**Background**

Bridge inspectors need close pictures of deck soffits and bearings. Today they hire lifting platforms and close lanes. We are a start-up with several inspection firms waiting for aircraft. The first units must be in their hands this season, and we expect to change details after their first months of use. We need an octocopter: an electric aircraft with eight rotors that carries a stabilised camera under bridges.

**Goals**

- Hover for 12 minutes on one pack, with a fifth of its charge left.
- Carry a camera and lens of up to 1 kg.
- Look straight up with no part of the aircraft in the picture, and at least 40° below level, on any heading. Keep the horizon level at up to 25° of bank.
- Send the pilot a live picture.
- Pass through bracing: within a 1,600 mm circle, and at most 550 mm from lowest to highest point in flight, at any camera angle.
- Stow upright in a van on 600 × 600 mm of floor, without tools.
- Stand on its own gear with the power off.

**Constraints**

- 40 aircraft a year.
- Take-off mass at most 11 kg.
- Dry weather, −10 to 40 °C.
- Camera: the firms' mirrorless body, 128 mm wide and 92 mm high, with a 1/4-20 UNC tripod socket.
- Battery: their 22.2 V, 16 Ah pack, 186 × 74 × 65 mm and 1.95 kg. There must also be room for packs of up to 200 × 120 × 80 mm.
- Parts, without camera and battery: at most €6,000 per aircraft.
- We have a general small-batch workshop. Local suppliers offer machining, sheet work, casting, moulding, printing, laminates, springs and electronics.

# The design

**Looking up past eight rotors**

I budget 8.7 kg at take-off. That is 85 N, or 10.7 N per rotor. At the 11 kg limit it is 13.5 N. I size each rotor for 25 N, so the limit takes little more than half of full thrust and leaves the rest for gusts and control.

The upward view settles the layout. A camera under the hub looks up into plates and rotors. On a nose boom it would have to stand more than 700 mm ahead of centre to clear the rotor circle, and a battery would have to stand equally far behind. On top of the hub nothing lies above the lens, so the gimbal goes there. The battery lies crosswise under the tail to balance it.

**Tall on the ground, low in the air**

From the aerial tips, 310 mm above the ground, to the highest point the cradle reaches when rolled, about 780 mm, the aircraft takes 470 mm. Fixed legs could add only 80 mm before the 550 mm limit.

The arms need more than that. Unfolded, the rotors span about 1,420 mm, so they must fold. If they fold sideways, each 360 mm arm crosses its neighbours, because the pivots are only about 130 mm apart. If they fold downwards, they hang 388 mm below pivots that stand 446 mm up. They clear the ground by about 58 mm and stow within 505 mm square. Short fixed legs would leave them no room, so the legs are long and retract.

Each leg swings 68° on a crank and link. With the gear down, half the weight acts 105 mm outboard of the leg's pivot: 43 N × 0.105 m = 4.5 N·m. The link pulls at an 18 mm lever, so it carries 250 N. I set the crank 4° past dead centre, where the link's arch rests on the crank's shaft. The load then closes the stop and the servo can be off.

Raising a leg of about 0.19 kg, acting 0.24 m out, takes some 0.45 N·m. A standard servo rated at 1.2 N·m does that, and a spring helps. The crank runs in two bronze bearings of its own, so the servo's shaft gives only torque.

**Arms that thrust locks**

At full thrust each hinge sees 25 N × 360 mm = 9 N·m. A latch in that path would wear and rattle. Instead the root's flange bears on the front edges of two aluminium cheeks, about 24 mm above the pivot, with some 375 N. A printed knob only hooks the arm up on the ground. The cheeks pass the moment to the hub's two plates, 42 mm apart between their middles, as about 214 N in each.

The lower plate is the power board, 2 mm FR4. It replaces a structural plate and a wiring loom.

The price aim decides the frame's material. Carbon laminate is stiffer but costs several times as much as phenolic laminate, so the routed plates and the tubes are phenolic. A 25 mm tube with a 1 mm wall has a section modulus of 435 mm³. At the root's mouth it carries 25 N × 316 mm = 7.9 N·m, which is 18 MPa. With a modulus near 7 GPa the motor rises about 7 mm at full thrust. That stays open: the flight controller must be tuned to it, and if that doesn't steady the arms, the tubes need a thicker wall.

Rotors are canted 3°, in alternate directions, by the angle between each tube's two rivet holes. In hover the cant adds 10.7 N × sin 3° × 0.52 m = 0.29 N·m of yaw per rotor, in the same sense as its drag torque. It also brings some neighbours closer: the tightest pairs of propeller circles pass about 10 mm apart.

**Power**

For 25 N a 381 mm propeller needs 236 W of ideal power, or about 360 W at 65 % efficiency. At some 7,000 rpm that is 0.5 N·m, the rating of the 500 W motor. The motor draws 500 / 22.2 = 22.5 A, which is 75 % of its 30 A fuse and well within a 40 A controller. All eight draw 180 A, and the pack gives 240 A. The controller sits in the pod below its motor, on a finned lid in the rotor's wash, since it must work at 40 °C. Silicone dampers carry the motor and stay soft at −10 °C.

**Holding the camera still**

Three equal direct-drive motors, rated at 0.35 N·m, turn pan, roll and tilt. A 1 kg camera set 10 mm out of balance asks for 0.1 N·m. Each motor has its own bearings, and a 686 bearing carries the cradle's far side. Leads pass through slip rings, so a full turn of pan doesn't wind them up. Pan arm and roll yoke are milled trusses, and the pan arm's upright part sees about 4 MPa. Four gel mounts of 6 N/mm under about 2.1 kg give 17 Hz, far below the rotors' turning rate.

The satellite antenna with its compass stands 136 mm above the deck, away from the heavy currents. Its mast folds by hand.

**Forty a year, and changes to come**

Arm roots and motor pods number 320 of each a year. Moulds with side cores would cost thousands each and fix shapes that the first users will change. Nylon powder printing needs no tooling and makes undercuts freely. Laminate plates are routed, tubes are sawn, and most aluminium fittings are milled or turned. The camera cradle is laser-cut and bent. Only the silicone skid cushions get a mould, and a simple one. Motors, servos, blades, connectors and electronic modules are bought. The power board, speed controllers and gear board are made to our own layout.

**Leads and assembly**

Each arm holds two 14 AWG leads and a signal lead. They lie in waves between the hub plates, which the folding arm draws out. Plugs at the hub let an arm come off by its pivot screw.

Once its sockets are soldered, the power board gets the hinge brackets. The retract modules, built on one milled beam, follow, then battery bay and electronics, and the top plate closes the hub. Finished arms are hung and plugged in, then come legs, riser, gimbal and camera. The battery goes in last, and its shrouded plugs are the main switch.

**Check against the brief**

- Hover, 12 minutes: missed as it stands. At 8.7 kg and an estimated 1,400 W it would take 280 of the pack's 355 Wh, which just meets the target. But the pieces add up to about 9.35 kg, for which I estimate 11 minutes, still to be tested. With a 1 kg camera it is about 9.5 kg, so 9.5 − 8.7 = 0.8 kg must come out of frame and gimbal before release; which parts can lose it and still bear their loads has to be worked out. The hover must then be timed with that camera, since four fifths of the charge are 284 Wh, only 4 Wh above the estimate.
- Camera of 1 kg: met. Set 10 mm out of balance, it takes 0.1 of a motor's 0.35 N·m. The 128 × 92 mm body fits the cradle's 154 × 96 mm.
- View: met in level flight. Tilt runs from 45° down to straight up, pan through a full turn, roll 30° each way, against 25° of bank. When the aircraft leans, the tilt range leans with it, so on some headings straight up or 40° down is missed. To hold both ends at 25° of lean, tilt must reach 115° up and 65° down; the cradle's room for that has to be worked out. Looking down, some headings have an arm, a raised leg or the mast in the picture; the inspectors have yet to be asked whether that will do.
- Live picture: a 5.8 GHz link is fitted; its range under steel decks is to be tested.
- Flying size: met, 1,420 of 1,600 mm across and about 470 of 550 mm high.
- Stowing: met, within 505 mm square of the 600 mm allowed. Knobs, blades and mast work by hand.
- Standing without power: met, by the links past dead centre.
- Take-off mass: met with the 16 Ah pack, at about 9.5 kg with a 1 kg camera. A pack that fills the bay could weigh 4.2 kg and would break the limit. Once the 0.8 kg is out, 8.7 − 1.95 + 4.2 = 10.95 kg leaves only 0.05 kg on an estimated pack, so the aircraft must be weighed with such a pack before it flies.
- Temperature: to be tested, with the controllers' heat at 40 °C. At −10 °C a pack gives less charge and hover has none to spare, so packs must start warm. Motors and gimbal have no seals, so dry weather is a real limit.
- Room for batteries: met, 202 × 81 mm for a pack of 200 × 80 mm. A 120 mm long pack reaches 170 mm behind centre and must come out before the two rear arms fold. Balance with it is to be tested.
- €6,000: not costed; the parts list must be priced before release. Phenolic laminate, printing without tooling, a standard servo and the board as hub floor serve it.

The centre of mass lies about 14 mm behind the rotors' middle, which costs the rearmost rotors about half a newton each. Further deck holes move the gimbal 20 or 40 mm forward and leave an estimated 10 or 6 mm. The pack has no cut-out, because that would stop all rotors at once. The pilot must land on the monitor's warning. If the warning is missed the aircraft would fall, so the flight controller must still be set to lower the legs and start the landing by itself while the pilot can still steer; at what point in the last fifth of the charge has to be tested before release. The model doesn't have two changes yet: its frame and gimbal still carry the 0.8 kg that must come out, and its tilt lacks the wider range.

design.py (build123d, millimetres) builds the pieces and their assembly, and ends with product, the parts list, where each made piece names the folder of its shop programs. Its other words: flexible: thin and springy; show: about six seconds of the product at work; set: formed after fitting; yearly: how many are made in a year; spec: the ratings, loads, sizes and flows of such a product; tools: tool points with their payload; balances: it walks, flies, swims or balances. Part 1 of 4:

FILE: design.py
"""Bridge inspection octocopter: a folding 1045 mm frame with retracting legs and a three-axis camera gimbal on top.
The nose is +y, the right side +x. Arm M1 is front right; the numbers run anticlockwise from above."""
from math import cos, pi, radians, sin, tan

from build123d import *


LOW = (Align.CENTER, Align.CENTER, Align.MIN)
HIGH = (Align.CENTER, Align.CENTER, Align.MAX)

# Screws and fits
M3, M3_CLEAR, M25_CLEAR, M4, M4_CLEAR = 3, 3.4, 2.9, 4, 4.3
TAPPING_PILOT, STEEL_WASHER_T = 2.3, 0.8
LEAD_IN = 0.5
BOND_PLAY, RUNNING_PLAY, PIN_PRESS = 0.4, 0.05, 0.02

# Hub
ARM_ANGLES = [67.5 + 45 * k for k in range(8)]
BOARD_Z, BOARD_T, HUB_GAP, PLATE_T = 439, 2, 40, 2
FLOOR_Z = BOARD_Z + BOARD_T
ROOF_Z = FLOOR_Z + HUB_GAP
TOP_Z = ROOF_Z + PLATE_T
HUB_APOTHEM, TAB_W, TOP_TIP_R, BOARD_TIP_R = 112, 40, 167, 160
PILLAR_R, HARD_POINT_R = 76, 103
PILLAR_D, PILLAR_WAIST, PILLAR_END, THREAD_DEPTH = 6, 4.5, 11, 10
STANDOFF_FLATS, STANDOFF_H, STUD_L = 5.5, 20, 8
ARM_SOCKET_R, SIGNAL_SOCKET_R, ARM_FUSE_R, FUSE_PEG_D = 100, 88, 110, 2.4
SOCKET_H, PLUG_H, POLE_PITCH, POLE_HOLE, POLE_TAIL = 14, 8, 7.2, 4.5, 4  # XT60
MAIN_PADS, MAIN_HOLE = [(37, -34), (17, -42)], 5  # battery plus and minus
UPPER_SOCKET, LOWER_SOCKETS = (-37, -32), [(38, 54), (-38, 54)]
THROTTLE_HEADER = (0, -56)

# Arm hinge and lock
PIVOT_R, PIVOT_Z, STOP_R = 337.5 / 2, FLOOR_Z + 5, 168
DIHEDRAL, CANT, FOLD = 6, 3, 96
CHEEK_T, CHEEK_Y, CHEEK_BACK_R, LUG_R = 6, 14.5, 146, 5
CHEEK_TOP_SCREW_R, CHEEK_FOOT_SCREW_R = 162, 150
GUSSET_RISE, BUFFER_LEVER, BUFFER_D, BUFFER_BORE, BUFFER_L = 12.5, 15.5, 10, 6, 22  # the hanging arm lies on a rubber buffer
BUFFER_AT = tuple(Vector(BUFFER_LEVER, -LUG_R - BUFFER_D / 2).rotate(Axis.Z, DIHEDRAL + GUSSET_RISE - FOLD))[:2]
STOP_SHAFT_D, STOP_SHAFT_END, BRACKET_W = 6.5, 5, 2 * CHEEK_Y + CHEEK_T
LOCK_R, LIP_R, LIP_CROWN, LIP_H, LIP_W, HOOK_LAND = 155, 19.5, 13, 6.5, 18, 6
KNOB_TAIL, KNOB_NOSE, KNOB_W, KNOB_H, KNOB_POST_R, KNOB_FOOT, KNOB_BOSS_D, KNOB_BOSS_L = 26, 25, 8, 19, 6, 11.5, 9, 1.8
CLICK_R, CLICK_D, CLICK_DEPTH, CLICK_PRELOAD, LEAF_Z, LEAF_T, LOCK_TURN = 22, 4, 1.2, 0.15, 0.8, 1.8, 91
WAVE_BORE, WAVE_D, WAVE_T, WAVE_GAP = 6.4, 12, 0.3, 0.7  # the wave washers of locks and blades
KNOB_NECK_D, KNOB_NECK_L = 6, PLATE_T + WAVE_GAP

# Arm: x runs along the tube from the pivot
TUBE_D, TUBE_WALL, TUBE_Z = 25, 1, 20
TUBE_START, TUBE_L, RIVET_IN, RIVET_D = 8, 322, 18, 3
SLEEVE_D, ROOT_L, ROOT_W, CABLE_WAY = 30, 44, 22.6, 19
POWER_LEAD_D, SIGNAL_LEAD_D, SIGNAL_DROP, GROMMET_L = 3.7, 1.8, 4.5, 4  # 14 AWG silicone wires and a twin lead
MOTOR_X = 360
POD_D, POD_H, POD_WALL, POD_SLEEVE, POD_BOSS_R, POD_BOSS_D = 56, 24, 2, 62, 28.5, 8
SINK_T, SINK_BASE, SINK_SLOT, SINK_PITCH, SINK_EAR = 5, 1.5, 3.5, 5, 2.5
PAD_L, PAD_W, PAD_T, PAD_FITTED, ESC_D, ESC_T = 40, 26, 3, 2.4, 51.4, 1.6
LENS_D, LENS_L, LENS_HEAD_D, LENS_HEAD_T = 8, 4, 11, 1.5
ESC_POWER, ESC_WIRE_HOLE = [(-18, 8), (-18, -8)], 2.2
ESC_SIGNAL = (-22, 0)
ESC_PHASES = [(17, -12), (17, 0), (17, 12)]
DAMPER_D, DAMPER_WAIST, DAMPER_BORE, DAMPER_LIP, DAMPER_SQUEEZE, GASKET_T = 9.5, 6.5, 4.8, 2.5, 0.5, 0.8
DAMPER_H = 2 * DAMPER_LIP + PLATE_T
MOTOR_Z = POD_H / 2 + DAMPER_LIP + PLATE_T
PHASE_SLOT_X = 17

# Motor 4114 and propeller 15 x 5.2 inch
MOTOR_D, MOTOR_H, MOTOR_PCD, SHAFT_D = 46, 33, 25, 4
STATOR_D, STATOR_H, STATOR_Z = 41, 14, 8
MOTOR_BEARINGS_Z = (2, 19)
HUB_T, HUB_SCREW_Y, BLADE_PIVOT, EYE_T, EYE_D, WASHER_T = 5, 6.5, 21, 4, 15, 0.5
JOURNAL_D = 6
JOURNAL_H = EYE_T + 2 * WASHER_T + WAVE_GAP
PROP_R, PROP_PITCH = 190.5, 132
BLADE_Z = HUB_T + WASHER_T + EYE_T / 2
COVER_Z = HUB_T + JOURNAL_H
BLADE_FOLD = 116
ROTOR_PHASES = [60, 115, 75, 120, 65, 105, 55, 110]
# radius, leading edge, trailing edge, thickness, edge land, share of the full pitch
BLADE_ROWS = [(25, 5, -5, 3.6, 2.8, 0), (31, 6, -6.5, 3.8, 2.6, 0), (37, 8.5, -11, 3.8, 1.7, 0.35), (43, 10.5, -17, 3.6, 1.1, 0.72),
              (50, 11.5, -21, 3.4, 0.8, 1), (60, 11.5, -21, 3.2, 0.8, 1), (75, 11, -19.5, 3, 0.8, 1), (95, 10, -17.5, 2.7, 0.8, 1),
              (120, 9, -15, 2.3, 0.8, 1), (155, 7.5, -11.5, 1.9, 0.8, 1), (PROP_R, 6, -8, 1.4, 0.8, 1)]

# Landing gear, right side; in the leg's own frame -z runs down the leg and +x outboard
SKID_D, SKID_WALL, SKID_L, CUSHION_D, CUSHION_L, CUSHION_END = 16, 1.5, 460, 26, 32, 4
LEG_PIVOT_X, LEG_PIVOT_Z, LEG_SPLAY, LEG_OFFSET = 91, 411, 16, 9
LEG_L = (LEG_PIVOT_Z - CUSHION_D / 2 - LEG_OFFSET * sin(radians(LEG_SPLAY))) / cos(radians(LEG_SPLAY))
SOCKET_W, SOCKET_FLOOR, SOCKET_END, LEG_BOLT_S, LEG_TUBE_L = 29.6, 36, 68, 54, 366
AXLE_D, KNUCKLE_R, HORN_W = 6, 5, 14
HORN_R, HORN_ANGLE, CRANK_R, LINK_L, LINK_ANGLE, PAST_CENTRE, CRANK_TURN = 22, -130, 14, 44, 175, 4, 150
CRANK_ANGLE = LINK_ANGLE + PAST_CENTRE
HORN_X, HORN_Z = LEG_PIVOT_X + HORN_R * cos(radians(HORN_ANGLE)), LEG_PIVOT_Z + HORN_R * sin(radians(HORN_ANGLE))
SERVO_X = HORN_X + LINK_L * cos(radians(LINK_ANGLE)) - CRANK_R * cos(radians(CRANK_ANGLE))
SERVO_Z = HORN_Z + LINK_L * sin(radians(LINK_ANGLE)) - CRANK_R * sin(radians(CRANK_ANGLE))
HORN_PIN = (HORN_R * cos(radians(HORN_ANGLE - LEG_SPLAY)), HORN_R * sin(radians(HORN_ANGLE - LEG_SPLAY)))
SERVO_L, SERVO_W, SERVO_MID, SERVO_TAB, SERVO_TOP = 40, 20, -10, 2.5, 13.5  # standard servo
SERVO_HOLES = [(SERVO_MID + x, y) for x in (-24, 24) for y in (-5, 5)]
SPLINE_D, SPLINE_TEETH, SPLINE_END = 5.9, 25, 17.5  # 25T servo spline
DISC_D, DISC_T, DISC_TOP, DISC_PCD = 20, 2.5, 19, 14  # round 25T servo horn
DOG_SLOT_W, DOG_SLOT_DEPTH = 5.7, 3
CRANK_T, CRANK_SHAFT_D, CRANK_SHOULDER, CRANK_L, CRANK_BOSS_D, CRANK_BOSS_L = 8, 8, 14.9, 31.1, 14, 14
LINK_T, LINK_W, LINK_ARCH_R, BUSH_D, BUSH_COLLAR, BUSH_COLLAR_D = 4, 11, 14, 6, 0.8, 9
PLAIN_BORE, PLAIN_D, PLAIN_L, PLAIN_FLANGE_D = 6, 8, 4, 12  # flanged plain bearing, ISO 3547
BUSH_L = BUSH_COLLAR + LINK_T + 0.3
BEAM_L, BEAM_W, BEAM_H, GEAR_PLATE_T = 216, 30, 8, 3
BEAM_ARM_X, BEAM_ARM_W, BEAM_ARM_L = 71.5, 10, 156
BEAM_SCREWS = [(s * x, y) for s in (1, -1) for x, y in ((104, 9), (104, -9), (55, 0))]
GEAR_PLATE_SCREWS_X = (20, 94)
ANCHOR_R, ANCHOR_ANGLE, ANCHOR_D = 9, 65, 3
ANCHOR_X, ANCHOR_Z = LEG_PIVOT_X + ANCHOR_R * cos(radians(ANCHOR_ANGLE)), LEG_PIVOT_Z + ANCHOR_R * sin(radians(ANCHOR_ANGLE))
COLLAR_S, COLLAR_H, COLLAR_EYE, EAR_W, SLIT = 192, 10, 21, 10, 1.2
SPRING_D, SPRING_WIRE, SPRING_FITTED = 7, 1.25, 70
TEE_H, TEE_D, TEE_W, TEE_FLATS, TEE_WAIST, TEE_PANEL, TEE_EAR, TEE_SCREW_Z = 44, 31, 21, 29, 7.5, 23, (18.5, 38), 17
GEAR_BOARD_L, GEAR_BOARD_W, GEAR_BOARD_T, GEAR_BOARD_Z, CASE_WALL, CASE_H = 56, 32, 1.6, 4, 1.5, 17
GEAR_BOARD_HOLES = [(-24, -5), (24, -5)]
GEAR_PORTS_X, GEAR_PORTS_Y, GEAR_BUTTON, GEAR_LAMP = (-20, -8, 5, 18), 11, (15, -9), (23, 2)

# Battery bay
RAIL_D, RAIL_WALL, RAIL_SPAN, RAIL_Z, RAIL_FROM, RAIL_TO = 12, 2, 155, 328, -126, 56
HANGERS_Y, HANGER_T, HANGER_SCREW_X, BAY_W, BAY_H, HANGER_LEG = (-88, 42), 8, 56, 202, 81, 7  # above its pad the bay takes packs up to 200 x 120 x 80
TRAY_Z, TRAY_W, TRAY_TAIL, TRAY_FROM, TRAY_TO = RAIL_Z + 9, 168, -166, -128, 34
CLAMPS_Y, CLAMP_SCREW_IN, CLAMP_W, CLAMP_JAW = (-108, 24), 11, 10, 4
BATTERY_L, BATTERY_W, BATTERY_H, BATTERY_Y, BATTERY_PAD_T, BATTERY_PAD_FITTED = 186, 74, 65, -87, 4, 3
BATTERY_Z = TRAY_Z + PLATE_T + BATTERY_PAD_FITTED
STRAP_W, STRAP_T, STRAP_SLOTS_Y = 20, 1.5, (BATTERY_Y + BATTERY_W / 2 + 2, BATTERY_Y - BATTERY_W / 2 - 2, TRAY_TAIL + 7)
BATTERY_PAD_EDGE = [(50, -153), (74, -129), (74, -53)]
HOLDER_X, HOLDER_SCREWS_Z, HOLDER_FOOT, HOLDER_H = (BAY_W + HANGER_LEG) / 2, (394, 406), 5, 20
BULLET_D, BULLET_L, BULLET_PIN_D, BULLET_NOSE_D, BULLET_NOSE_L, BULLETS = 12, 24, 7, 9.5, 12, [(12, 9), (12, 29)]  # AS150
AERIAL_D, AERIAL_L, AERIAL_AT = 4, 100, (15, 5)
VIDEO_AERIAL_D, VIDEO_AERIAL_L, VIDEO_AERIAL_CAP_D, VIDEO_AERIAL_AT = 8, 100, 28, (26, -12)

# Riser, avionics and mast
DECK_Z, DECK_T, TAPE_T = TOP_Z + STANDOFF_H, 3, 2
DECK_TOP = DECK_Z + DECK_T
ISOLATOR_XY, ISOLATOR_D, ISOLATOR_H = 40, 15, 20
VIDEO_R, VIDEO_ANGLE = 84, -45
MAST_X, MAST_D, MAST_L, MAST_FOOT_R, MAST_FOOT_SLOT, MAST_FOOT_T, MAST_GRIP = 168, 4, 108, 12, 5, 3, 11
MAST_SLEEVE_D, MAST_SLEEVE_H, MAST_SLEEVE_Z, MAST_SLEEVE_LIFT, MAST_TIP_D, MAST_TAPER_L = 14, 16, 16, 5, 10.5, 10
FORK_D, FORK_H, FORK_SLOT, FORK_FLOOR, FORK_THREAD, MAST_PIN_D, MAST_PIN_Z, MAST_FOLD = 14, 18, 4, 9.4, 7, 2.5, 13, 91
CONE_D, CONE_ANGLE = 11, 60  # the sleeve's seat on the fork
FORK_CONE = [(FORK_D / 2, MAST_SLEEVE_Z - LEAD_IN), *[(CONE_D / 2 + (MAST_SLEEVE_Z - z) * tan(radians(CONE_ANGLE / 2)), z) for z in (MAST_SLEEVE_Z - LEAD_IN, FORK_H)]]
TONGUE_D, TONGUE_PITCH, TONGUE_FLAT_L, TONGUE_L = 8, 1, 7.5, 20  # M8 x 1
TONGUE_NOSE = [(1.8, -2.9), (3.5, -0.4)]
SEAT_D, SEAT_H, SEAT_GRIP, PUCK_D, PUCK_H = 28, 12, 9, 50, 12
SEAT_PROFILE = [(4, 0), (4, SEAT_H - 4), (SEAT_D / 2, SEAT_H - 1.5)]

# Gimbal: the pan axis stands forward against the battery; roll and tilt cross ahead of it, so that the camera balances the roll motor
PAN_Y, GIMBAL_Y, GIMBAL_Z = 30, 54, 672
TRIM_STEPS = (0, 20, 40)  # further holes in the deck set the gimbal forward to trim the aircraft
GIMBAL_CONTROLLER_Y = 40  # its two plugs lie between the isolators at each trim step
GIMBAL_PLATE_Z = DECK_TOP + ISOLATOR_H
DRIVE_D, DRIVE_H, DRIVE_BASE_H, DRIVE_BORE, DRIVE_PCD = 60, 24, 9, 10, 24
PILOT_BORE, PILOT_NOSE, PILOT_PRESS, PILOT_FLANGE_D, PILOT_FLANGE_T = 8, 3, 0.06, 14, 1
PAN_Z = GIMBAL_PLATE_Z + DECK_T + DRIVE_H
YOKE_W, YOKE_DEPTH, YOKE_SKIN, YOKE_PAD = 25, 14, 2, 16
YOKE_X, YOKE_Y, YOKE_BEND = 96, -80, 24
ROLL_Y = YOKE_Y - YOKE_DEPTH - DRIVE_H
PAN_ARM_Y, PAN_ARM_BEND = GIMBAL_Y + ROLL_Y - PAN_Y, 56
CRADLE_T, CRADLE_BEND, CRADLE_LEFT, CRADLE_RIGHT, CRADLE_FLOOR, CRADLE_Y = 3, 3, DRIVE_H - YOKE_X, 88, -40, (-45, 10)
TOP_ROD, TOP_ROD_D, TOP_ROD_L = (-25, 60), 8, CRADLE_RIGHT - CRADLE_LEFT - 2 * CRADLE_T
IDLER_BORE, IDLER_D, IDLER_W, IDLER_SEAT = 6, 13, 5, 13.03  # bearing 686, its outer ring set in retaining compound
TRUNNION_D, TRUNNION_HEAD_D, TRUNNION_HEAD, SPIGOT_D, SPIGOT_PLAY, SPIGOT_L, DRIVER_SLOT, TRUNNION_THREAD = 5.99, 8, 3, 5, 0.03, 2.7, 1.5, 12
CAMERA_X, CAMERA_Y, CAMERA_L, CAMERA_W, CAMERA_H, CAMERA_SHOE = 14, -22, 128, 46, 72, 92
CAMERA_LENS_D, CAMERA_LENS_L, TRIPOD_D = 66, 84, 6.35  # 1/4-20 UNC


def polar(radius, angle):
    return radius * cos(radians(angle)), radius * sin(radians(angle))


def ring_of(radius, count, start):
    return [polar(radius, start + 360 * k / count) for k in range(count)]


def at_arms(radius, *across):
    """The same points at each of the eight arms."""
    return [(radius * cos(radians(a)) - y * sin(radians(a)), radius * sin(radians(a)) + y * cos(radians(a))) for a in ARM_ANGLES for y in across or (0,)]


def at_legs(*points):
    """Points (x, z) about the right leg's pivot, and their mirror images, from midway between the pivots."""
    return [(s * (LEG_PIVOT_X + x), z) for s in (1, -1) for x, z in points]


def frame(origin, z_dir=(0, 0, 1), x_dir=None):
    return Location(Plane(origin, x_dir=x_dir, z_dir=z_dir))


FLIP = Rot(180, 0, 0)
HINGE = Pos(PIVOT_R, 0, PIVOT_Z) * Rot(0, -DIHEDRAL, 0)
LEG = Pos(LEG_PIVOT_X, 0, LEG_PIVOT_Z) * Rot(0, -LEG_SPLAY, 0)
SPRING_EYE = (LEG * Pos(COLLAR_EYE - LEG_OFFSET, 0, -COLLAR_S)).position
SPRING_LINE = Vector(ANCHOR_X, 0, ANCHOR_Z) - SPRING_EYE
INNER_PILLARS, HARD_POINTS = at_arms(PILLAR_R), ring_of(HARD_POINT_R, 4, 45)
GEAR_PILLARS = [(x, y) for x, y in INNER_PILLARS + HARD_POINTS if abs(abs(x) - BEAM_ARM_X) < BEAM_ARM_W / 2]
PLAIN_PILLARS = [spot for spot in INNER_PILLARS if spot not in GEAR_PILLARS]
CHEEK_TOP_SCREWS, CHEEK_FOOT_SCREWS = at_arms(CHEEK_TOP_SCREW_R, CHEEK_Y, -CHEEK_Y), at_arms(CHEEK_FOOT_SCREW_R, CHEEK_Y, -CHEEK_Y)
HANGER_SCREWS = [(s * HANGER_SCREW_X, y) for y in HANGERS_Y for s in (1, -1)]
CLAMP_SCREWS = [(s * (RAIL_SPAN / 2 - CLAMP_SCREW_IN), y) for s in (1, -1) for y in CLAMPS_Y]
POD_BOSSES, MOTOR_SCREWS, DRIVE_SCREWS = ring_of(POD_BOSS_R, 4, 45), ring_of(MOTOR_PCD / 2, 4, 45), ring_of(DRIVE_PCD / 2, 4, 45)
HUB_SCREWS, BLADE_SCREWS = ring_of(HUB_SCREW_Y, 2, 90), ring_of(BLADE_PIVOT, 2, 0)
ISOLATORS = [(x * ISOLATOR_XY, y * ISOLATOR_XY) for x in (1, -1) for y in (1, -1)]
MAST_SCREWS, SPARE_HOLES = ring_of(MAST_FOOT_R, 4, 45), [(0, 0), *ring_of(20.5, 4, 0)]
DECK_SCREWS, ISOLATOR_HOLES = [*HARD_POINTS, *[(MAST_X + x, y) for x, y in MAST_SCREWS]], [(x, PAN_Y + step + y) for step in TRIM_STEPS for x, y in ISOLATORS]
GEAR_PLATE_HOLES = [(0, 0), *[(x - LEG_PIVOT_X, BOARD_Z - BEAM_H / 2 - LEG_PIVOT_Z) for x in GEAR_PLATE_SCREWS_X]]
CRANK_AXIS = (SERVO_X - LEG_PIVOT_X, SERVO_Z - LEG_PIVOT_Z)
GEAR_PLATE_THREADS = [(CRANK_AXIS[0] + x, CRANK_AXIS[1] + z) for x, z in SERVO_HOLES]
CASE_THREADS = [(x, CRANK_AXIS[1] - y) for x, y in GEAR_BOARD_HOLES]


# ---------------------------------------------------------------- shared sketches

def half_section(*points):
    """The half section (radius, z) of a round piece."""
    with BuildSketch(Plane.XZ, mode=Mode.PRIVATE) as section:
        Polygon(*points, align=None)
    return section.sketch


def corners(sketch, least, most):
    """The vertices of a sketch that lie between two radii."""
    return [v for v in sketch.vertices() if least < Vector(v.X, v.Y).length < most]


def rounded(radius, *points):
    with BuildSketch(mode=Mode.PRIVATE) as shape:
        Polygon(*points, align=None)
        fillet(shape.vertices(), radius)
    return shape.sketch


def hub_outline(tip):
    with BuildSketch(mode=Mode.PRIVATE) as star:
        RegularPolygon(HUB_APOTHEM, 8, major_radius=False, rotation=22.5)
        with PolarLocations(tip / 2, 8, 22.5):
            Rectangle(tip, TAB_W)
        fillet(corners(star, tip, 2 * tip), 2)
        fillet(corners(star, 0, HUB_APOTHEM + 10), 14)
    return star.sketch


def truss(path, windows):
    """A gimbal arm in outline: two skins along a centre line, tied by ribs between windows (from, to along the line)."""
    with BuildSketch(mode=Mode.PRIVATE) as arm:
        SlotArc(path, YOKE_DEPTH)
        for start, end in windows:
            SlotArc(path.trim(start / path.length, end / path.length), YOKE_DEPTH - 2 * YOKE_SKIN, mode=Mode.SUBTRACT)
    return arm.sketch


# ---------------------------------------------------------------- hub

def make_top_plate():
    outline, window = hub_outline(TOP_TIP_R), rounded(7, (24, 0), (88, -28), (88, 28))
    with BuildPart() as plate:
        with BuildSketch():
            add(outline)
            with PolarLocations(0, 8):
                add(window, mode=Mode.SUBTRACT)
        extrude(amount=PLATE_T)
        with Locations(*INNER_PILLARS, *HARD_POINTS, *CHEEK_TOP_SCREWS, *SPARE_HOLES):
            Hole(M3_CLEAR / 2)
        with Locations(*at_arms(LOCK_R)):
            Hole(KNOB_BOSS_D / 2 + 0.15)
        with Locations(*at_arms(LOCK_R - CLICK_R)):
            Hole(CLICK_D / 2)
    return plate.part


def make_power_board():
    outline = hub_outline(BOARD_TIP_R)
    windows = [rounded(1.5, (75, -5), (96, -5), (96, 5), (75, 5)), rounded(1.5, (75, 9), (96, 9), (96, 22)), rounded(1.5, (75, -9), (96, -22), (96, -9))]
    with BuildPart() as board:
        with BuildSketch():
            add(outline)
            with PolarLocations(0, 8):
                add(windows, mode=Mode.SUBTRACT)
        extrude(amount=BOARD_T)
        with Locations(*INNER_PILLARS, *HARD_POINTS, *CHEEK_FOOT_SCREWS, *BEAM_SCREWS, *HANGER_SCREWS):
            Hole(M3_CLEAR / 2)
        with Locations(*MAIN_PADS):
            Hole(MAIN_HOLE / 2)
        with Locations(*at_arms(ARM_FUSE_R)):
            Hole(FUSE_PEG_D / 2)
        with Locations(*[Pos(0, 0, -BOARD_Z) * socket for socket in SOCKETS]), GridLocations(0, POLE_PITCH, 1, 2):
            Hole(POLE_HOLE / 2)
    return board.part


def make_pillar():
    r, waist, edge = PILLAR_D / 2, PILLAR_WAIST / 2, 0.3
    section = half_section((0, 0), (r - edge, 0), (r, edge), (r, PILLAR_END), (waist, PILLAR_END + 2), (waist, HUB_GAP - PILLAR_END - 2),
                           (r, HUB_GAP - PILLAR_END), (r, HUB_GAP - edge), (r - edge, HUB_GAP), (0, HUB_GAP))
    with BuildPart() as pillar:
        revolve(section, Axis.Z)
        with Locations(FLIP, Pos(0, 0, HUB_GAP)):
            Hole(M3 / 2, THREAD_DEPTH)
    return pillar.part


def make_hinge_cheek(pivot_hole):
    """Half of a hinge bracket; its origin is the pivot. The front edge takes the thrust; the toe lies against the board's tip and holds the stop shaft."""
    back, tip, front = (radius - PIVOT_R for radius in (CHEEK_BACK_R, BOARD_TIP_R, STOP_R))
    foot, top, corner = FLOOR_Z - PIVOT_Z, ROOF_Z - PIVOT_Z, 1.7
    windows = [rounded(corner, (back + 2.5, top - 2.5), (back + 2.5, foot + 13), (back + 12.5, top - 2.5)),
               rounded(corner, (front - 4, foot + 7), (front - 4, top - 13), (back + 8, foot + 7))]
    with BuildPart() as cheek:
        with BuildSketch(Plane.XZ) as side:
            Polygon((back, foot), (tip, foot), (tip, BUFFER_AT[1]), (front, 0), (front, top), (back, top), align=None)
            SlotCenterPoint(Vector(BUFFER_AT) / 2, BUFFER_AT, 2 * LUG_R)
            fillet([v for v in side.vertices() if min(abs(v.X - front), abs(v.X - tip)) < 0.01 and abs(v.Y - foot) > 1 and v.Y < top - 1], corner)
            with Locations((tip - corner, foot)):  # relief for the board's edge
                Circle(corner, mode=Mode.SUBTRACT)
            add(windows, mode=Mode.SUBTRACT)
            Circle(pivot_hole / 2, mode=Mode.SUBTRACT)
            with Locations(BUFFER_AT):
                Circle(STOP_SHAFT_END / 2, mode=Mode.SUBTRACT)
        extrude(amount=CHEEK_T / 2, both=True)
        with Locations(Pos(CHEEK_TOP_SCREW_R - PIVOT_R, 0, top), Pos(CHEEK_FOOT_SCREW_R - PIVOT_R, 0, foot) * FLIP):
            Hole(M3 / 2, THREAD_DEPTH)
    return cheek.part


def make_left_cheek():
    return make_hinge_cheek(M4)


def make_right_cheek():
    return make_hinge_cheek(M4_CLEAR)


def make_stop_shaft():
    """Pressed into both cheeks, it makes one bracket of them; its shoulders set their spacing."""
    with BuildPart() as shaft:
        Cylinder((STOP_SHAFT_END + PIN_PRESS) / 2, BRACKET_W)
        chamfer(shaft.edges().filter_by(GeomType.CIRCLE), LEAD_IN)
        Cylinder(STOP_SHAFT_D / 2, BRACKET_W - 2 * CHEEK_T)
    return shaft.part


def make_lock_knob():
    """Turns on the top plate, drawn down by a wave washer. Its hook lies behind the arm's lip, and the pip of its sprung tail presses into a hole."""
    bridge, wing = LIP_H + 0.5, 5
    with BuildPart() as knob:
        with BuildSketch(Plane.XY.offset(2)):
            Polygon((0, -KNOB_POST_R - 0.2), (17, -8), (KNOB_NOSE, -8), (KNOB_NOSE, 8), (17, 8), (0, KNOB_POST_R + 0.2), align=None)
            Circle(KNOB_NOSE - 0.2, mode=Mode.INTERSECT)
        extrude(amount=10)
        chamfer(knob.edges().group_by(Axis.Z)[-1], 1)
        with BuildSketch(Plane.XY.offset(wing)):
            with Locations(((KNOB_NOSE - KNOB_TAIL) / 2, 0)):
                SlotOverall(KNOB_NOSE + KNOB_TAIL, KNOB_W)
        extrude(amount=KNOB_H - wing)
        Cylinder(LIP_R, bridge, align=LOW, mode=Mode.SUBTRACT)
        with Locations(*[Rot(0, 0, s * HOOK_LAND) * Pos(LIP_R / 2, s * LIP_W / 2) for s in (1, -1)]):  # straight ramps that draw the lip home
            Box(LIP_R, LIP_W, bridge, align=LOW, mode=Mode.SUBTRACT)
        Cylinder(KNOB_POST_R, bridge + 3, align=LOW)
        with BuildSketch():  # foot that keeps the knob from tilting under its spring
            with Locations((KNOB_FOOT / 2, 0)):
                SlotOverall(KNOB_FOOT, KNOB_W)
        extrude(amount=bridge)
        Cylinder(KNOB_BOSS_D / 2, KNOB_BOSS_L, align=HIGH)
        Cylinder(KNOB_NECK_D / 2, KNOB_NECK_L, align=HIGH)
        with BuildSketch(Plane.XY.offset(LEAF_Z)):
            with Locations((-CLICK_R / 2, 0)):
                SlotCenterToCenter(CLICK_R, KNOB_W)
        extrude(amount=LEAF_T)
        with Locations((-CLICK_R, 0, LEAF_Z)):
            Cone(0.6, 3.1, LEAF_Z + CLICK_DEPTH + CLICK_PRELOAD, align=HIGH)
        with BuildSketch(Plane.XY.offset(KNOB_H)):
            with Locations(((KNOB_NOSE - KNOB_TAIL) / 2, 0)), GridLocations(12, 0, 4, 1):
                RectangleRounded(10.5, KNOB_W - 3, 2)
        extrude(amount=-3, mode=Mode.SUBTRACT)
        with Locations(Pos(0, 0, -KNOB_NECK_L) * FLIP):
            Hole(TAPPING_PILOT / 2, 10.5)
    return knob.part


# ---------------------------------------------------------------- arm

def make_arm_root():
    level = HINGE.inverse()
    recess = rounded(1, (9, -1), (34, 5.5), (34, 7.5), (9, 7.5))
    sole = polar(LUG_R, GUSSET_RISE - 90)
    with BuildPart() as root:
        with BuildSketch(Plane.YZ.offset(-2)):
            with Locations((0, TUBE_Z)):
                Circle(SLEEVE_D / 2)
        extrude(amount=ROOT_L + 2)
        stop_face = Plane(level * Location(Plane.YZ.offset(STOP_R)))
        split(bisect_by=stop_face)
        with BuildSketch(stop_face):  # flange that bears on the cheeks
            with Locations((0, ROOF_Z - 11)):
                RectangleRounded(SLEEVE_D + 2, 24, 5)
        extrude(amount=7)
        with BuildSketch(Plane(level * Pos(LOCK_R, 0, ROOF_Z))) as lip:  # crowned lip for the knob
            with Locations((LIP_R - LIP_CROWN, 0)):
                Circle(LIP_CROWN)
            with Locations((STOP_R - LOCK_R + 5, 0)):
                Rectangle(10, LIP_W, mode=Mode.INTERSECT)
            fillet(lip.vertices().group_by(Axis.X)[1], 1.2)
        extrude(amount=PLATE_T + LIP_H)
        with BuildPart() as gusset:  # with the pivot lug and its heel; the chamfers lead it into the bracket
            with BuildSketch(Plane.XZ):
                Polygon(sole, (ROOT_L - 1, sole[1] + (ROOT_L - 1 - sole[0]) * tan(radians(GUSSET_RISE))), (ROOT_L - 1, 13), (2, 13), (-3, 3), align=None)
                Circle(LUG_R)
                with Locations((-1, -LUG_R)):
                    Rectangle(3, 5)
            extrude(amount=ROOT_W / 2, both=True)
            flanks = gusset.edges().group_by(Axis.Y)
            chamfer(flanks[0] + flanks[-1], LEAD_IN)
        with BuildSketch(Plane.XZ.offset(ROOT_W / 2), Plane.XZ.offset(3 - ROOT_W / 2)):
            add(recess)
        extrude(amount=-3, mode=Mode.SUBTRACT)
        with Locations(frame((ROOT_L, 0, TUBE_Z), (1, 0, 0))):
            CounterSinkHole((TUBE_D + BOND_PLAY) / 2, (TUBE_D + BOND_PLAY) / 2 + LEAD_IN, ROOT_L - TUBE_START, 90)
            Hole(CABLE_WAY / 2)
        with Locations(Plane.XZ):
            Hole(M4_CLEAR / 2)
        with Locations((TUBE_START + RIVET_IN, 0, TUBE_Z + SLEEVE_D / 2)):
            Hole(RIVET_D / 2 + 0.15, 5)
    return root.part


def make_root_grommet():
    """Grips the three leads where they enter the arm; they are threaded through it bare ends first."""
    with BuildPart() as grommet:
        Cylinder(CABLE_WAY / 2 + 0.5, GROMMET_L, align=LOW)
        with GridLocations(POLE_PITCH, 0, 2, 1):
            Hole(POWER_LEAD_D / 2 - 0.2)
        with Locations((0, SIGNAL_DROP)):
            Hole(SIGNAL_LEAD_D / 2 - 0.1)
    return grommet.part


def make_arm_tube(cant):
    """The angle between the two rivet holes sets the motor's cant."""
    with BuildPart() as tube:
        with BuildSketch(Plane.YZ):
            Circle(TUBE_D / 2)
            Circle(TUBE_D / 2 - TUBE_WALL, mode=Mode.SUBTRACT)
        extrude(amount=TUBE_L)
        with Locations(Pos(RIVET_IN, 0, TUBE_D / 2), Rot(cant, 0, 0) * Pos(TUBE_L - RIVET_IN, 0, TUBE_D / 2)):
            Hole(RIVET_D / 2 + 0.05, 3)
    return tube.part


def make_odd_arm_tube():
    return make_arm_tube(CANT)


def make_even_arm_tube():
    return make_arm_tube(-CANT)


def make_motor_pod():
    tube_end = TUBE_START + TUBE_L - MOTOR_X
    inside = POD_D / 2 - POD_WALL
    with BuildPart() as pod:
        with BuildSketch(Plane.YZ):
            Circle(SLEEVE_D / 2)
        extrude(amount=-POD_SLEEVE)
        with Locations((0, 0, POD_H), (0, 0, -POD_H)):
            Cylinder(POD_D / 2 + 0.5, POD_H, mode=Mode.SUBTRACT)
        Cylinder(POD_D / 2 - 0.5, POD_H)
        with Locations((0, 0, POD_H / 2 - 2), (0, 0, 2 - POD_H / 2)):  # rims
            Cylinder(POD_D / 2, 4)
        with Locations((0, 0, -2)):
            Cylinder(POD_D / 2, 1.5)
        with Locations((0, 0, -POD_WALL)):
            Cylinder(inside, POD_H, mode=Mode.SUBTRACT)
        with Locations(*POD_BOSSES):
            Cylinder(POD_BOSS_D / 2, POD_H)
        with Locations((0, 0, -POD_H / 2)):  # seat: the bosses press the speed controller on its pad
            Cylinder(inside, PAD_FITTED + ESC_T, align=LOW, mode=Mode.SUBTRACT)
            with Locations((inside, 0)):  # key for the board
                Cylinder(1.2, 4.5, align=LOW)
        Hole(22)
        with Locations(*POD_BOSSES):
            Hole(TAPPING_PILOT / 2)
        with Locations(*[Rot(0, 0, side + step) * Pos(inside + 1, 0, -5.4) for side in (-90, 0, 90) for step in range(-30, 31, 10)]):  # vents
            Box(4, 2.5, 3.5, mode=Mode.SUBTRACT)
        with Locations(frame((-POD_SLEEVE, 0, 0), (-1, 0, 0))):
            CounterSinkHole((TUBE_D + BOND_PLAY) / 2, (TUBE_D + BOND_PLAY) / 2 + LEAD_IN, POD_SLEEVE + tube_end, 90)
            Hole(CABLE_WAY / 2 - 1, POD_SLEEVE - 20)
        with Locations((tube_end - RIVET_IN, 0, SLEEVE_D / 2)):
            Hole(RIVET_D / 2 + 0.15, 5)
    return pod.part


def make_speed_controller():
    with BuildPart() as board:
        Cylinder(ESC_D / 2, ESC_T, align=LOW)
        with Locations((POD_D / 2 - POD_WALL, 0)):
            Hole(1.5)
        with Locations(*ESC_POWER, *ESC_PHASES):
            Hole(ESC_WIRE_HOLE / 2)
    return board.part


def make_heat_sink():
    """The pod's finned lid; z = 0 is the face that the thermal pad lies on."""
    reach = POD_D / 2 - 1.5 - SINK_SLOT / 2
    with BuildPart() as sink:
        with BuildSketch() as outline:
            Circle(POD_D / 2)
            with Locations(*POD_BOSSES):
                Circle(POD_BOSS_D / 2)
            fillet([v for v in corners(outline, POD_D / 2 - 0.01, POD_D / 2 + 0.01) if abs(v.Y) > 1], 3.5)
        extrude(amount=-SINK_T)
        with BuildSketch(Plane.XY.offset(-SINK_BASE)):
            for y in [SINK_PITCH * k for k in range(-4, 5)]:
                half = round((reach ** 2 - y ** 2) ** 0.5) - (3 if abs(y) > 12 else 1)
                if abs(y) > LENS_D:
                    with Locations((0, y)):
                        SlotCenterToCenter(2 * half, SINK_SLOT)
                else:
                    with Locations(((half + LENS_D) / 2, y), (-(half + LENS_D) / 2, y)):
                        SlotCenterToCenter(half - LENS_D, SINK_SLOT)
        extrude(amount=-SINK_T, mode=Mode.SUBTRACT)
        Hole(LENS_D / 2)
        with Locations(*[Pos(x, y, -SINK_T) * FLIP for x, y in POD_BOSSES]):
            CounterBoreHole(M3_CLEAR / 2, 3, SINK_T - SINK_EAR)
    return sink.part


def make_lamp_lens():
    r = LENS_D / 2 - 0.05
    section = half_section((0, -LENS_L), (r - 0.3, -LENS_L), (r, 0.3 - LENS_L), (r, 0), (LENS_HEAD_D / 2, 0), (LENS_HEAD_D / 2, LENS_HEAD_T), (0, LENS_HEAD_T))
    with BuildPart() as lens:
        revolve(section, Axis.Z)
    return lens.part


def make_motor_plate():
    with BuildPart() as plate:
        with BuildSketch() as outline:
            Circle(25)
            with Locations(*POD_BOSSES):
                Circle(6)
            fillet([v for v in corners(outline, 24.99, 25.01) if abs(v.Y) > 1], 5)
            with Locations((PHASE_SLOT_X, 0)):
                SlotOverall(15, 5, rotation=90, mode=Mode.SUBTRACT)
        extrude(amount=PLATE_T)
        Hole(5)
        with Locations(*POD_BOSSES):
            Hole(DAMPER_WAIST / 2)
        with Locations(*MOTOR_SCREWS):
            Hole(M3_CLEAR / 2)
    return plate.part


def make_damper_sleeve():
    r = DAMPER_BORE / 2
    section = half_section((1.6, 0), (r - 0.3, 0), (r, 0.3), (r, DAMPER_H), (4.5, DAMPER_H), (4.5, DAMPER_H + GASKET_T), (1.6, DAMPER_H + GASKET_T))
    with BuildPart() as sleeve:
        revolve(section, Axis.Z)
    return sleeve.part


def propeller_cross(width):
    with BuildSketch(mode=Mode.PRIVATE) as cross:
        SlotCenterToCenter(2 * BLADE_PIVOT, width)
        Circle(11)
        fillet(corners(cross, 10.99, 11.01), 4)
    return cross.sketch


def make_propeller_hub():
    outline = propeller_cross(12)
    with BuildPart() as hub:
        extrude(outline, HUB_T)
        with Locations(*BLADE_SCREWS):  # journals that take the blades' pull; the cover is screwed tight on their ends
            Cylinder(JOURNAL_D / 2, HUB_T + JOURNAL_H, align=LOW)
        Hole(SHAFT_D / 2)
        with Locations(FLIP):
            CounterSinkHole(SHAFT_D / 2, SHAFT_D / 2 + 0.3, 1, 90)
        with Locations(*HUB_SCREWS):
            Hole(M3_CLEAR / 2)
        with Locations(*BLADE_SCREWS):
            Hole(M3 / 2)
    return hub.part


def make_propeller_cover():
    outline = propeller_cross(13)
    with BuildPart() as cover:
        with BuildSketch():
            add(outline)
            with Locations((11, 0), (-11, 0)):
                SlotOverall(11, 4, mode=Mode.SUBTRACT)
        extrude(amount=PLATE_T)
        with Locations(*BLADE_SCREWS):
            Hole(M3_CLEAR / 2)
    return cover.part


# ---------------------------------------------------------------- landing gear

def make_gear_beam():
    """Ties both retract modules together; its two cross arms take the landing loads into eight pillars. z = 0 is its top."""
    with BuildPart() as beam:
        with BuildSketch() as outline:
            Rectangle(BEAM_L, BEAM_W)
            with GridLocations(2 * BEAM_ARM_X, 0, 2, 1):
                Rectangle(BEAM_ARM_W, BEAM_ARM_L)
            fillet(outline.vertices(), 3.2)
            with GridLocations(38, 0, 3, 1):
                RectangleRounded(26, BEAM_W - 7, 5, mode=Mode.SUBTRACT)
        extrude(amount=-BEAM_H)
        with Locations(*GEAR_PILLARS):
            Hole(M3_CLEAR / 2)
        with Locations(*BEAM_SCREWS):
            Hole(M3 / 2)
        with Locations(*[frame((s * x, t * BEAM_W / 2, -BEAM_H / 2), (0, t, 0)) for x in GEAR_PLATE_SCREWS_X for s in (1, -1) for t in (1, -1)]):
            Hole(M3 / 2, THREAD_DEPTH)
    return beam.part


def gear_plate_edge():
    """The outer end of a side plate about the leg's pivot, and its top edge with the notch for the beam's arm."""
    top, outer, arm = BOARD_Z - LEG_PIVOT_Z - 0.5, BEAM_L / 2 - LEG_PIVOT_X, BEAM_ARM_X - LEG_PIVOT_X
    return [(-24, -29), (outer, -4), (outer, top), (arm + BEAM_ARM_W, top), (arm + BEAM_ARM_W, top - BEAM_H), (arm - BEAM_ARM_W, top - BEAM_H), (arm - BEAM_ARM_W, top)]


GEAR_PLATE_WINDOWS = [[(-80, 2), (-48, 2), (-48, 18), (-80, 18)], [(-42, 2), (-14, 2), (-10, 13), (-42, 13)]]


def make_rear_gear_plate():
    """Holds the servo; its origin is the leg's pivot."""
    edge, inner = gear_plate_edge(), 6 - LEG_PIVOT_X
    outline, windows = rounded(3.2, *edge, (inner, edge[-1][1]), (inner, edge[0][1])), [rounded(3.2, *window) for window in GEAR_PLATE_WINDOWS]
    with BuildPart() as plate:
        with BuildSketch(Plane.XZ):
            add(outline)
            add(windows, mode=Mode.SUBTRACT)
            with Locations(CRANK_AXIS), Locations((SERVO_MID, 0)):
                RectangleRounded(SERVO_L + 1, SERVO_W + 1, 2.2, mode=Mode.SUBTRACT)
            with Locations(*GEAR_PLATE_THREADS):
                Circle(M3 / 2, mode=Mode.SUBTRACT)
            with Locations(*GEAR_PLATE_HOLES):
                Circle(M3_CLEAR / 2, mode=Mode.SUBTRACT)
            with Locations(polar(ANCHOR_R, ANCHOR_ANGLE)):
                Circle((ANCHOR_D - PIN_PRESS) / 2, mode=Mode.SUBTRACT)
        extrude(amount=GEAR_PLATE_T / 2, both=True)
    return plate.part


def make_front_gear_plate():
    """Spans both modules, with a long boss for the two bearings of each crank; its origin lies midway between the pivots, on its inner face."""
    edge = gear_plate_edge()
    both_edges = at_legs(*edge)
    outline = rounded(3.2, *both_edges[:len(edge)], *reversed(both_edges[len(edge):]))
    windows = Sketch() + [Pos(LEG_PIVOT_X, 0) * rounded(3.2, *window) for window in GEAR_PLATE_WINDOWS]
    with BuildPart() as plate:
        with BuildSketch(Plane.XZ):
            add(outline)
            add(windows, mode=Mode.SUBTRACT)
            mirror(windows, Plane.YZ, mode=Mode.SUBTRACT)
        extrude(amount=-GEAR_PLATE_T)
        with Locations(Plane.XZ):
            with Locations(*at_legs(CRANK_AXIS)):
                Cylinder(CRANK_BOSS_D / 2, CRANK_BOSS_L, align=HIGH)
                Hole(PLAIN_D / 2)
            with Locations(*CASE_THREADS):
                Hole(M3 / 2)
            with Locations(*at_legs(*GEAR_PLATE_HOLES)):
                Hole(M3_CLEAR / 2)
            with Locations(*at_legs(polar(ANCHOR_R, ANCHOR_ANGLE))):
                Hole((ANCHOR_D + 0.1) / 2)
    return plate.part


def make_spacer(diameter, length):
    with BuildPart() as spacer:
        Cylinder(diameter / 2, length, align=LOW)
        chamfer(spacer.edges().filter_by(GeomType.CIRCLE), 0.3)
        with Locations(FLIP, Pos(0, 0, length)):
            Hole(M3 / 2, THREAD_DEPTH)
    return spacer.part


def make_leg_axle():
    return make_spacer(AXLE_D - RUNNING_PLAY, BEAM_W)


def make_leg_socket():
    inboard, outboard, shoulder = -LEG_OFFSET - SOCKET_W / 2, SOCKET_W / 2 - LEG_OFFSET, 4 - SOCKET_FLOOR
    with BuildPart() as socket:
        with BuildSketch(Plane.XZ) as neck:
            Polygon((KNUCKLE_R, 0), (-KNUCKLE_R, 0), (-KNUCKLE_R, shoulder + 5), (inboard, shoulder), (inboard, -SOCKET_FLOOR - 2),
                    (outboard, -SOCKET_FLOOR - 2), (outboard, shoulder), align=None)
            fillet([v for v in neck.vertices() if abs(v.Y - shoulder - 5) < 0.01], 7)
            Circle(KNUCKLE_R)
        extrude(amount=SOCKET_W / 2, both=True)
        with BuildSketch(Plane.XZ):  # horn for the link
            with Locations(HORN_PIN, (0, shoulder - 1), (inboard + 4.7, shoulder - 1)):
                Circle(4.5)
            Circle(KNUCKLE_R - 0.2)
            make_hull()
        extrude(amount=HORN_W / 2, both=True)
        with Locations((-LEG_OFFSET, 0, -SOCKET_END)):
            Cylinder(SOCKET_W / 2 - 0.1, SOCKET_END - SOCKET_FLOOR, align=LOW)
        with Locations(Pos(-LEG_OFFSET, 0, -SOCKET_END) * FLIP):
            CounterSinkHole(TUBE_D / 2 + 0.05, TUBE_D / 2 + 0.05 + LEAD_IN, SOCKET_END - SOCKET_FLOOR, 90)
        with Locations(Plane.XZ):
            Hole(AXLE_D / 2)
            with Locations(HORN_PIN):
                Hole(M3 / 2)
            with Locations((-LEG_OFFSET, -LEG_BOLT_S)):
                Hole(1.6)
    return socket.part


def make_crank():
    """Runs in two bearings of its own. Two screw heads on the servo's disc lie in the slot in its back, so the servo gives only torque."""
    with BuildPart() as crank:
        with BuildSketch():
            Circle(DISC_D / 2)
            with Locations((CRANK_R, 0)):
                Circle(5)
            make_hull()
        extrude(amount=CRANK_T)
        Cylinder(CRANK_SHAFT_D / 2, CRANK_SHOULDER, align=LOW)
        Cylinder((PLAIN_BORE - RUNNING_PLAY) / 2, CRANK_L, align=LOW)
        chamfer(crank.edges().sort_by(Axis.Z)[-1], 0.3)
        Box(DOG_SLOT_W, 2 * DISC_D, DOG_SLOT_DEPTH, align=LOW, mode=Mode.SUBTRACT)
        with Locations((0, 0, CRANK_L)):
            Hole(M3 / 2, THREAD_DEPTH)
        with Locations((CRANK_R, 0)):
            Hole(M3 / 2)
    return crank.part


def make_link():
    """Arches over the crank's shaft, and comes down on it just past dead centre."""
    x, z = polar(CRANK_R, PAST_CENTRE)
    throat, sole = CRANK_SHAFT_D / 2 + 0.5, -LINK_W / 2
    with BuildPart() as link:
        with BuildSketch(Plane.XZ) as side:
            with Locations((x, z)):
                Circle(LINK_ARCH_R)
            with Locations((x, 0)):
                Rectangle(LINK_L, LINK_L, align=(Align.CENTER, Align.MAX), mode=Mode.SUBTRACT)
            with Locations((LINK_L / 2, 0)):
                SlotCenterToCenter(LINK_L, LINK_W)
            fillet([v for v in side.vertices() if abs(v.Y + sole) < 0.01 and x < v.X < LINK_L - 1], 4)
            Polygon((-3.9, 3.85), (x - 9.9, z + 9.85), (x, z), align=None)
            with Locations((x, z - 0.5)):
                Circle(throat, mode=Mode.SUBTRACT)
            Polygon((x - throat, z - 0.5), (x - throat - 2, sole), (x + throat, sole), (x + throat, z - 0.5), align=None, mode=Mode.SUBTRACT)
            with Locations((0, 0), (LINK_L, 0)):
                Circle(BUSH_D / 2, mode=Mode.SUBTRACT)
        extrude(amount=LINK_T / 2, both=True)
    return link.part


def make_link_bush():
    r = (BUSH_D - RUNNING_PLAY) / 2
    section = half_section((1.6, 0), (BUSH_COLLAR_D / 2, 0), (BUSH_COLLAR_D / 2, BUSH_COLLAR), (r, BUSH_COLLAR), (r, BUSH_L - 0.3), (r - 0.3, BUSH_L), (1.6, BUSH_L))
    with BuildPart() as bush:
        revolve(section, Axis.Z)
    return bush.part


def make_tube(diameter, wall, length):
    with BuildPart() as tube:
        Cylinder(diameter / 2, length, align=LOW)
        Hole(diameter / 2 - wall)
    return tube.part


def make_leg_tube():
    with BuildPart() as tube:
        Cylinder(TUBE_D / 2, LEG_TUBE_L, align=HIGH)
        Hole(TUBE_D / 2 - TUBE_WALL)
        with Locations(frame((0, 0, SOCKET_FLOOR - LEG_BOLT_S), (0, 1, 0)), frame((0, 0, SOCKET_FLOOR + TEE_SCREW_Z - LEG_L), (1, 0, 0))):
            Hole(1.6)
        with Locations(frame((-TUBE_D / 2, 0, SOCKET_FLOOR - COLLAR_S), (-1, 0, 0))):
            Hole(RIVET_D / 2 + 0.05, 3)
    return tube.part


def make_skid():
    return make_tube(SKID_D, SKID_WALL, SKID_L - 2 * CUSHION_END)


def make_skid_tee():
    """The skid is bonded in the closed sleeve along x. The leg's socket is slit on one side only, where the ear clamps it; a bolt through the flats keeps the skid in line."""
    with BuildPart() as tee:
        with Locations((0, 0, TEE_WAIST)):
            Cylinder(TEE_D / 2, TEE_H - TEE_WAIST, align=LOW)
            Cone(TEE_W / 2 - 0.5, TEE_D / 2, TEE_WAIST, align=HIGH)
        with Locations((0, 0, TEE_PANEL)), GridLocations(0, TEE_FLATS + 10, 1, 2):
            Box(TEE_D, 10, TEE_PANEL, align=HIGH, mode=Mode.SUBTRACT)
        with BuildSketch(Plane.YZ):
            Circle(TEE_W / 2)
        extrude(amount=TEE_D / 2 + 0.5, both=True)
        with BuildSketch(Plane.XZ):  # ear and its rib
            with Locations(TEE_EAR, (11, TEE_EAR[1]), (9.5, TEE_SCREW_Z)):
                Circle(4.5)
            make_hull()
        extrude(amount=EAR_W / 2, both=True)
        with Locations((0, 0, TEE_H)):
            CounterSinkHole(TUBE_D / 2 + 0.02, TUBE_D / 2 + LEAD_IN, TEE_H - (LEG_L - SOCKET_FLOOR - LEG_TUBE_L), 90)
        with Locations(*[frame((s * (TEE_D / 2 + 0.5), 0, 0), (s, 0, 0)) for s in (1, -1)]):
            CounterSinkHole((SKID_D + BOND_PLAY) / 2, (SKID_D + BOND_PLAY) / 2 + LEAD_IN, TEE_D, 90)
        with Locations((TEE_D / 2, 0, TEE_SCREW_Z)):
            Box(TEE_D, SLIT, TEE_H, align=LOW, mode=Mode.SUBTRACT)
        with Locations(Plane.XZ):
            with Locations(TEE_EAR):
                Hole(M25_CLEAR / 2)
            with Locations((0, TEE_SCREW_Z)):
                Hole(M3_CLEAR / 2)
    return tee.part

def make_spring_collar():
    """A rivet fixes its place on the leg, and so the spring's length."""
    with BuildPart() as collar:
        Cylinder(SLEEVE_D / 2, COLLAR_H)
        with BuildSketch(Plane.XZ):
            with Locations((COLLAR_EYE - 4, 0)):
                SlotCenterToCenter(8, 8)
        extrude(amount=EAR_W / 2, both=True)
        with Locations(Pos(0, 0, COLLAR_H / 2), FLIP * Pos(0, 0, COLLAR_H / 2)):
            CounterSinkHole(TUBE_D / 2 + 0.02, TUBE_D / 2 + LEAD_IN, COLLAR_H - 2, 90)
        with Locations((COLLAR_EYE, 0)):
            Box(20, SLIT + SPRING_WIRE, COLLAR_H, mode=Mode.SUBTRACT)
        with Locations(frame((COLLAR_EYE, 0, 0), (0, 1, 0))):
            Hole(M25_CLEAR / 2)
        with Locations(frame((-SLEEVE_D / 2, 0, 0), (-1, 0, 0))):
            Hole(RIVET_D / 2 + 0.15, 5)
    return collar.part


def make_skid_cushion():
    """z = 0 is the middle of the tread; the closed end is +z."""
    r, half, bore = CUSHION_D / 2, CUSHION_L / 2, SKID_D / 2 - 0.3
    section = half_section((0, half - CUSHION_END), (bore, half - CUSHION_END), (bore, 1 - half), (bore + 0.7, -half), (r - 3, -half), (r - 1, -7), (r - 1, -5), (r, -4),
                           (r, 4), (r - 1, 5), (r - 1, 7), (r - 3, half - 1.5), (r - 4.5, half), (0, half))
    with BuildPart() as cushion:
        revolve(section, Axis.Z)
    return cushion.part


def make_gear_board():
    with BuildPart() as board:
        with BuildSketch():
            RectangleRounded(GEAR_BOARD_L, GEAR_BOARD_W, 2)
        extrude(amount=GEAR_BOARD_T)
        with Locations(*GEAR_BOARD_HOLES):
            Hole(M3_CLEAR / 2)
    return board.part


def case_outline(grow):
    with BuildSketch(mode=Mode.PRIVATE) as outline:
        RectangleRounded(GEAR_BOARD_L + 2 * grow, GEAR_BOARD_W + 2 * grow, 2 + grow)
    return outline.sketch


def make_gear_board_case():
    outside, inside, seam = case_outline(0.3 + CASE_WALL), case_outline(0.3), GEAR_BOARD_Z + GEAR_BOARD_T / 2
    with BuildPart() as case:
        extrude(outside, seam - 0.2)
        extrude(inside.moved(Pos(0, 0, CASE_WALL)), seam, mode=Mode.SUBTRACT)
        with Locations(*GEAR_BOARD_HOLES):
            Cylinder(3.2, GEAR_BOARD_Z, align=LOW)
            Hole(M3_CLEAR / 2)
    return case.part


def make_gear_board_lid():
    outside, inside, seam = case_outline(0.3 + CASE_WALL), case_outline(0.3), GEAR_BOARD_Z + GEAR_BOARD_T / 2
    with BuildPart() as lid:
        extrude(outside.moved(Pos(0, 0, seam + 0.2)), CASE_H - seam - 0.2)
        chamfer(lid.edges().group_by(Axis.Z)[-1], 0.8)
        extrude(inside, CASE_H - CASE_WALL, mode=Mode.SUBTRACT)
        with Locations(*[(x, y, GEAR_BOARD_Z + GEAR_BOARD_T) for x, y in GEAR_BOARD_HOLES]):
            Cylinder(3.2, CASE_H - GEAR_BOARD_Z - GEAR_BOARD_T - 1, align=LOW)
            Hole(M3_CLEAR / 2)
        with Locations(*[(x, GEAR_PORTS_Y, CASE_H) for x in GEAR_PORTS_X]):
            Box(10.5, 7, 2 * CASE_WALL, mode=Mode.SUBTRACT)
        with Locations(GEAR_BUTTON, GEAR_LAMP):
            Hole(2)
    return lid.part


# ---------------------------------------------------------------- battery bay

def make_hanger():
    """An arch under the power board with an eye for each rail; its origin lies midway between the rails."""
    top, soffit = BOARD_Z - RAIL_Z, TRAY_Z + PLATE_T + BATTERY_PAD_T + BAY_H - RAIL_Z
    inner, outer, eye, crown = BAY_W / 2, BAY_W / 2 + HANGER_LEG, RAIL_SPAN / 2, top - BEAM_H - 0.5  # the crown passes under the gear beam's arms
    half = [(inner, soffit), (inner, 14), (inner - 8, 8.5), (eye - 9, 8.5), (eye - 9, -11), (eye + 10, -11), (outer, 10), (outer, crown)]
    arch = rounded(3.2, *half, *[(-x, z) for x, z in half[::-1]])
    with BuildPart() as hanger:
        with BuildSketch(Plane.XZ) as side:
            add(arch)
            with Locations((HANGER_SCREW_X, crown), (-HANGER_SCREW_X, crown)):
                Trapezoid(18, top - crown, 65, align=(Align.CENTER, Align.MIN))
            fillet([v for v in side.vertices() if abs(v.Y - crown) < 0.01 and abs(v.X) < eye], 3.2)
            with Locations((eye, 0), (-eye, 0)):
                Circle(RAIL_D / 2 + 0.05, mode=Mode.SUBTRACT)
            with Locations(*[(s * HOLDER_X, z - RAIL_Z) for s in (1, -1) for z in HOLDER_SCREWS_Z]):
                Circle(M3 / 2, mode=Mode.SUBTRACT)
        extrude(amount=HANGER_T / 2, both=True)
        with Locations((eye, 0, -8), (-eye, 0, -8)):
            Hole(M3 / 2, 4)
        with Locations((HANGER_SCREW_X, 0, top), (-HANGER_SCREW_X, 0, top)):
            Hole(M3 / 2, THREAD_DEPTH)
    return hanger.part


def make_rail():
    return make_tube(RAIL_D, RAIL_WALL, RAIL_TO - RAIL_FROM)


def make_rail_clamp():
    top = TRAY_Z - RAIL_Z
    with BuildPart() as clamp:
        with BuildSketch(Plane.XZ):
            Circle(top - 0.5)
            Polygon((5, top), (-CLAMP_SCREW_IN - 4, top), (-CLAMP_SCREW_IN - 4, -CLAMP_JAW), (5, -CLAMP_JAW), align=None)
            with Locations((-CLAMP_SCREW_IN, 0)):
                Rectangle(12, SLIT, mode=Mode.SUBTRACT)
        extrude(amount=CLAMP_W / 2, both=True)
        with Locations(forward(0, CLAMP_W / 2, 0), aft(0, -CLAMP_W / 2, 0)):
            CounterSinkHole(RAIL_D / 2 + 0.02, RAIL_D / 2 + LEAD_IN, CLAMP_W - 2, 90)
        with Locations((-CLAMP_SCREW_IN, 0)):
            Hole(M3_CLEAR / 2)
    return clamp.part


def make_battery_tray():
    half = [(44, TRAY_TAIL), (TRAY_W / 2, TRAY_FROM), (TRAY_W / 2, -36), (66, -22), (66, 8), (TRAY_W / 2, 14), (TRAY_W / 2, TRAY_TO)]
    outline = rounded(5, *half, *[(-x, y) for x, y in half[::-1]])
    with BuildPart() as tray:
        with BuildSketch():
            add(outline)
            with Locations(*[(0, y) for y in STRAP_SLOTS_Y]):
                SlotCenterToCenter(STRAP_W + 1, 4, mode=Mode.SUBTRACT)
            with GridLocations(76, 0, 2, 1):
                RectangleRounded(32, 22, 4, mode=Mode.SUBTRACT)
        extrude(amount=PLATE_T)
        with Locations(*CLAMP_SCREWS):
            Hole(M3_CLEAR / 2)
    return tray.part


def make_battery_pad():
    """Keeps the pack off the tray and its screw heads."""
    outline = rounded(6, *BATTERY_PAD_EDGE, *[(-x, y) for x, y in BATTERY_PAD_EDGE[::-1]])
    with BuildPart() as pad:
        with BuildSketch():
            add(outline)
            with Locations((0, STRAP_SLOTS_Y[1])):
                SlotCenterToCenter(STRAP_W + 1, 4, mode=Mode.SUBTRACT)
        extrude(amount=BATTERY_PAD_T)
    return pad.part


def make_holder(*sleeves):
    """A foot that two screws hold on a hanger's leg (the face y = 0), with upright sleeves (x, -y, bore) beside it; webs tie them to the first."""
    first, *others = (Vector(x, -y) for x, y, _ in sleeves)
    with BuildPart() as holder:
        with BuildSketch():
            Polygon((-3.5, 0), (-3.5, -HOLDER_FOOT), (first.X, -HOLDER_FOOT), (first.X, 0), align=None)
            for other in others:
                SlotCenterPoint((first + other) / 2, other, HOLDER_FOOT)
            for x, y, bore in sleeves:
                with Locations((x, -y)):
                    Circle(bore / 2 + 2)
                    Circle((bore + BOND_PLAY) / 2, mode=Mode.SUBTRACT)
        extrude(amount=HOLDER_H / 2, both=True)
        with Locations(Plane.XZ), GridLocations(0, HOLDER_SCREWS_Z[1] - HOLDER_SCREWS_Z[0], 1, 2):
            Hole(M3_CLEAR / 2)
    return holder.part


def make_plug_holder():
    return make_holder(*[(x, y, BULLET_D) for x, y in BULLETS], (*VIDEO_AERIAL_AT, VIDEO_AERIAL_D))


def make_aerial_holder():
    return make_holder((*AERIAL_AT, AERIAL_D))


# ---------------------------------------------------------------- riser and mast

def make_riser_deck():
    """Carries the gimbal, the video link on a shelf at the right rear corner, and the mast on an outrigger."""
    shelf = [tuple(Vector(x, y).rotate(Axis.Z, VIDEO_ANGLE))[:2] for x, y in ((HARD_POINT_R + 8, -30), (HARD_POINT_R + 8, 30))]
    front = PAN_Y + TRIM_STEPS[-1] + ISOLATOR_XY + 9
    outline = rounded(6, (48, front), (-48, front), (-84, 80), (-84, -82), (-50, -82), (-30, -66), (24, -66), *shelf, (84, -26), (MAST_X + 17, -17), (MAST_X + 17, 17), (84, 26), (84, 80))
    with BuildPart() as deck:
        with BuildSketch():
            add(outline)
            with Locations((0, 16)):  # over the flight controller's sockets
                RectangleRounded(52, 116, 12, mode=Mode.SUBTRACT)
            with Locations((108, 0)):
                SlotOverall(64, 14, mode=Mode.SUBTRACT)
        extrude(amount=DECK_T)
        with Locations(*DECK_SCREWS):
            Hole(M3_CLEAR / 2)
        with Locations(*ISOLATOR_HOLES):
            Hole(M4_CLEAR / 2)
        with Locations((MAST_X, 0)):
            Hole(3.5)
    return deck.part


def make_mounting_tape():
    with BuildPart() as tape:
        with BuildSketch():
            RectangleRounded(26, 18, 2)
        extrude(amount=TAPE_T)
    return tape.part


def make_lamp_tape():
    with BuildPart() as tape:
        with BuildSketch():
            RectangleRounded(18, 10, 2)
        extrude(amount=TAPE_T)
    return tape.part
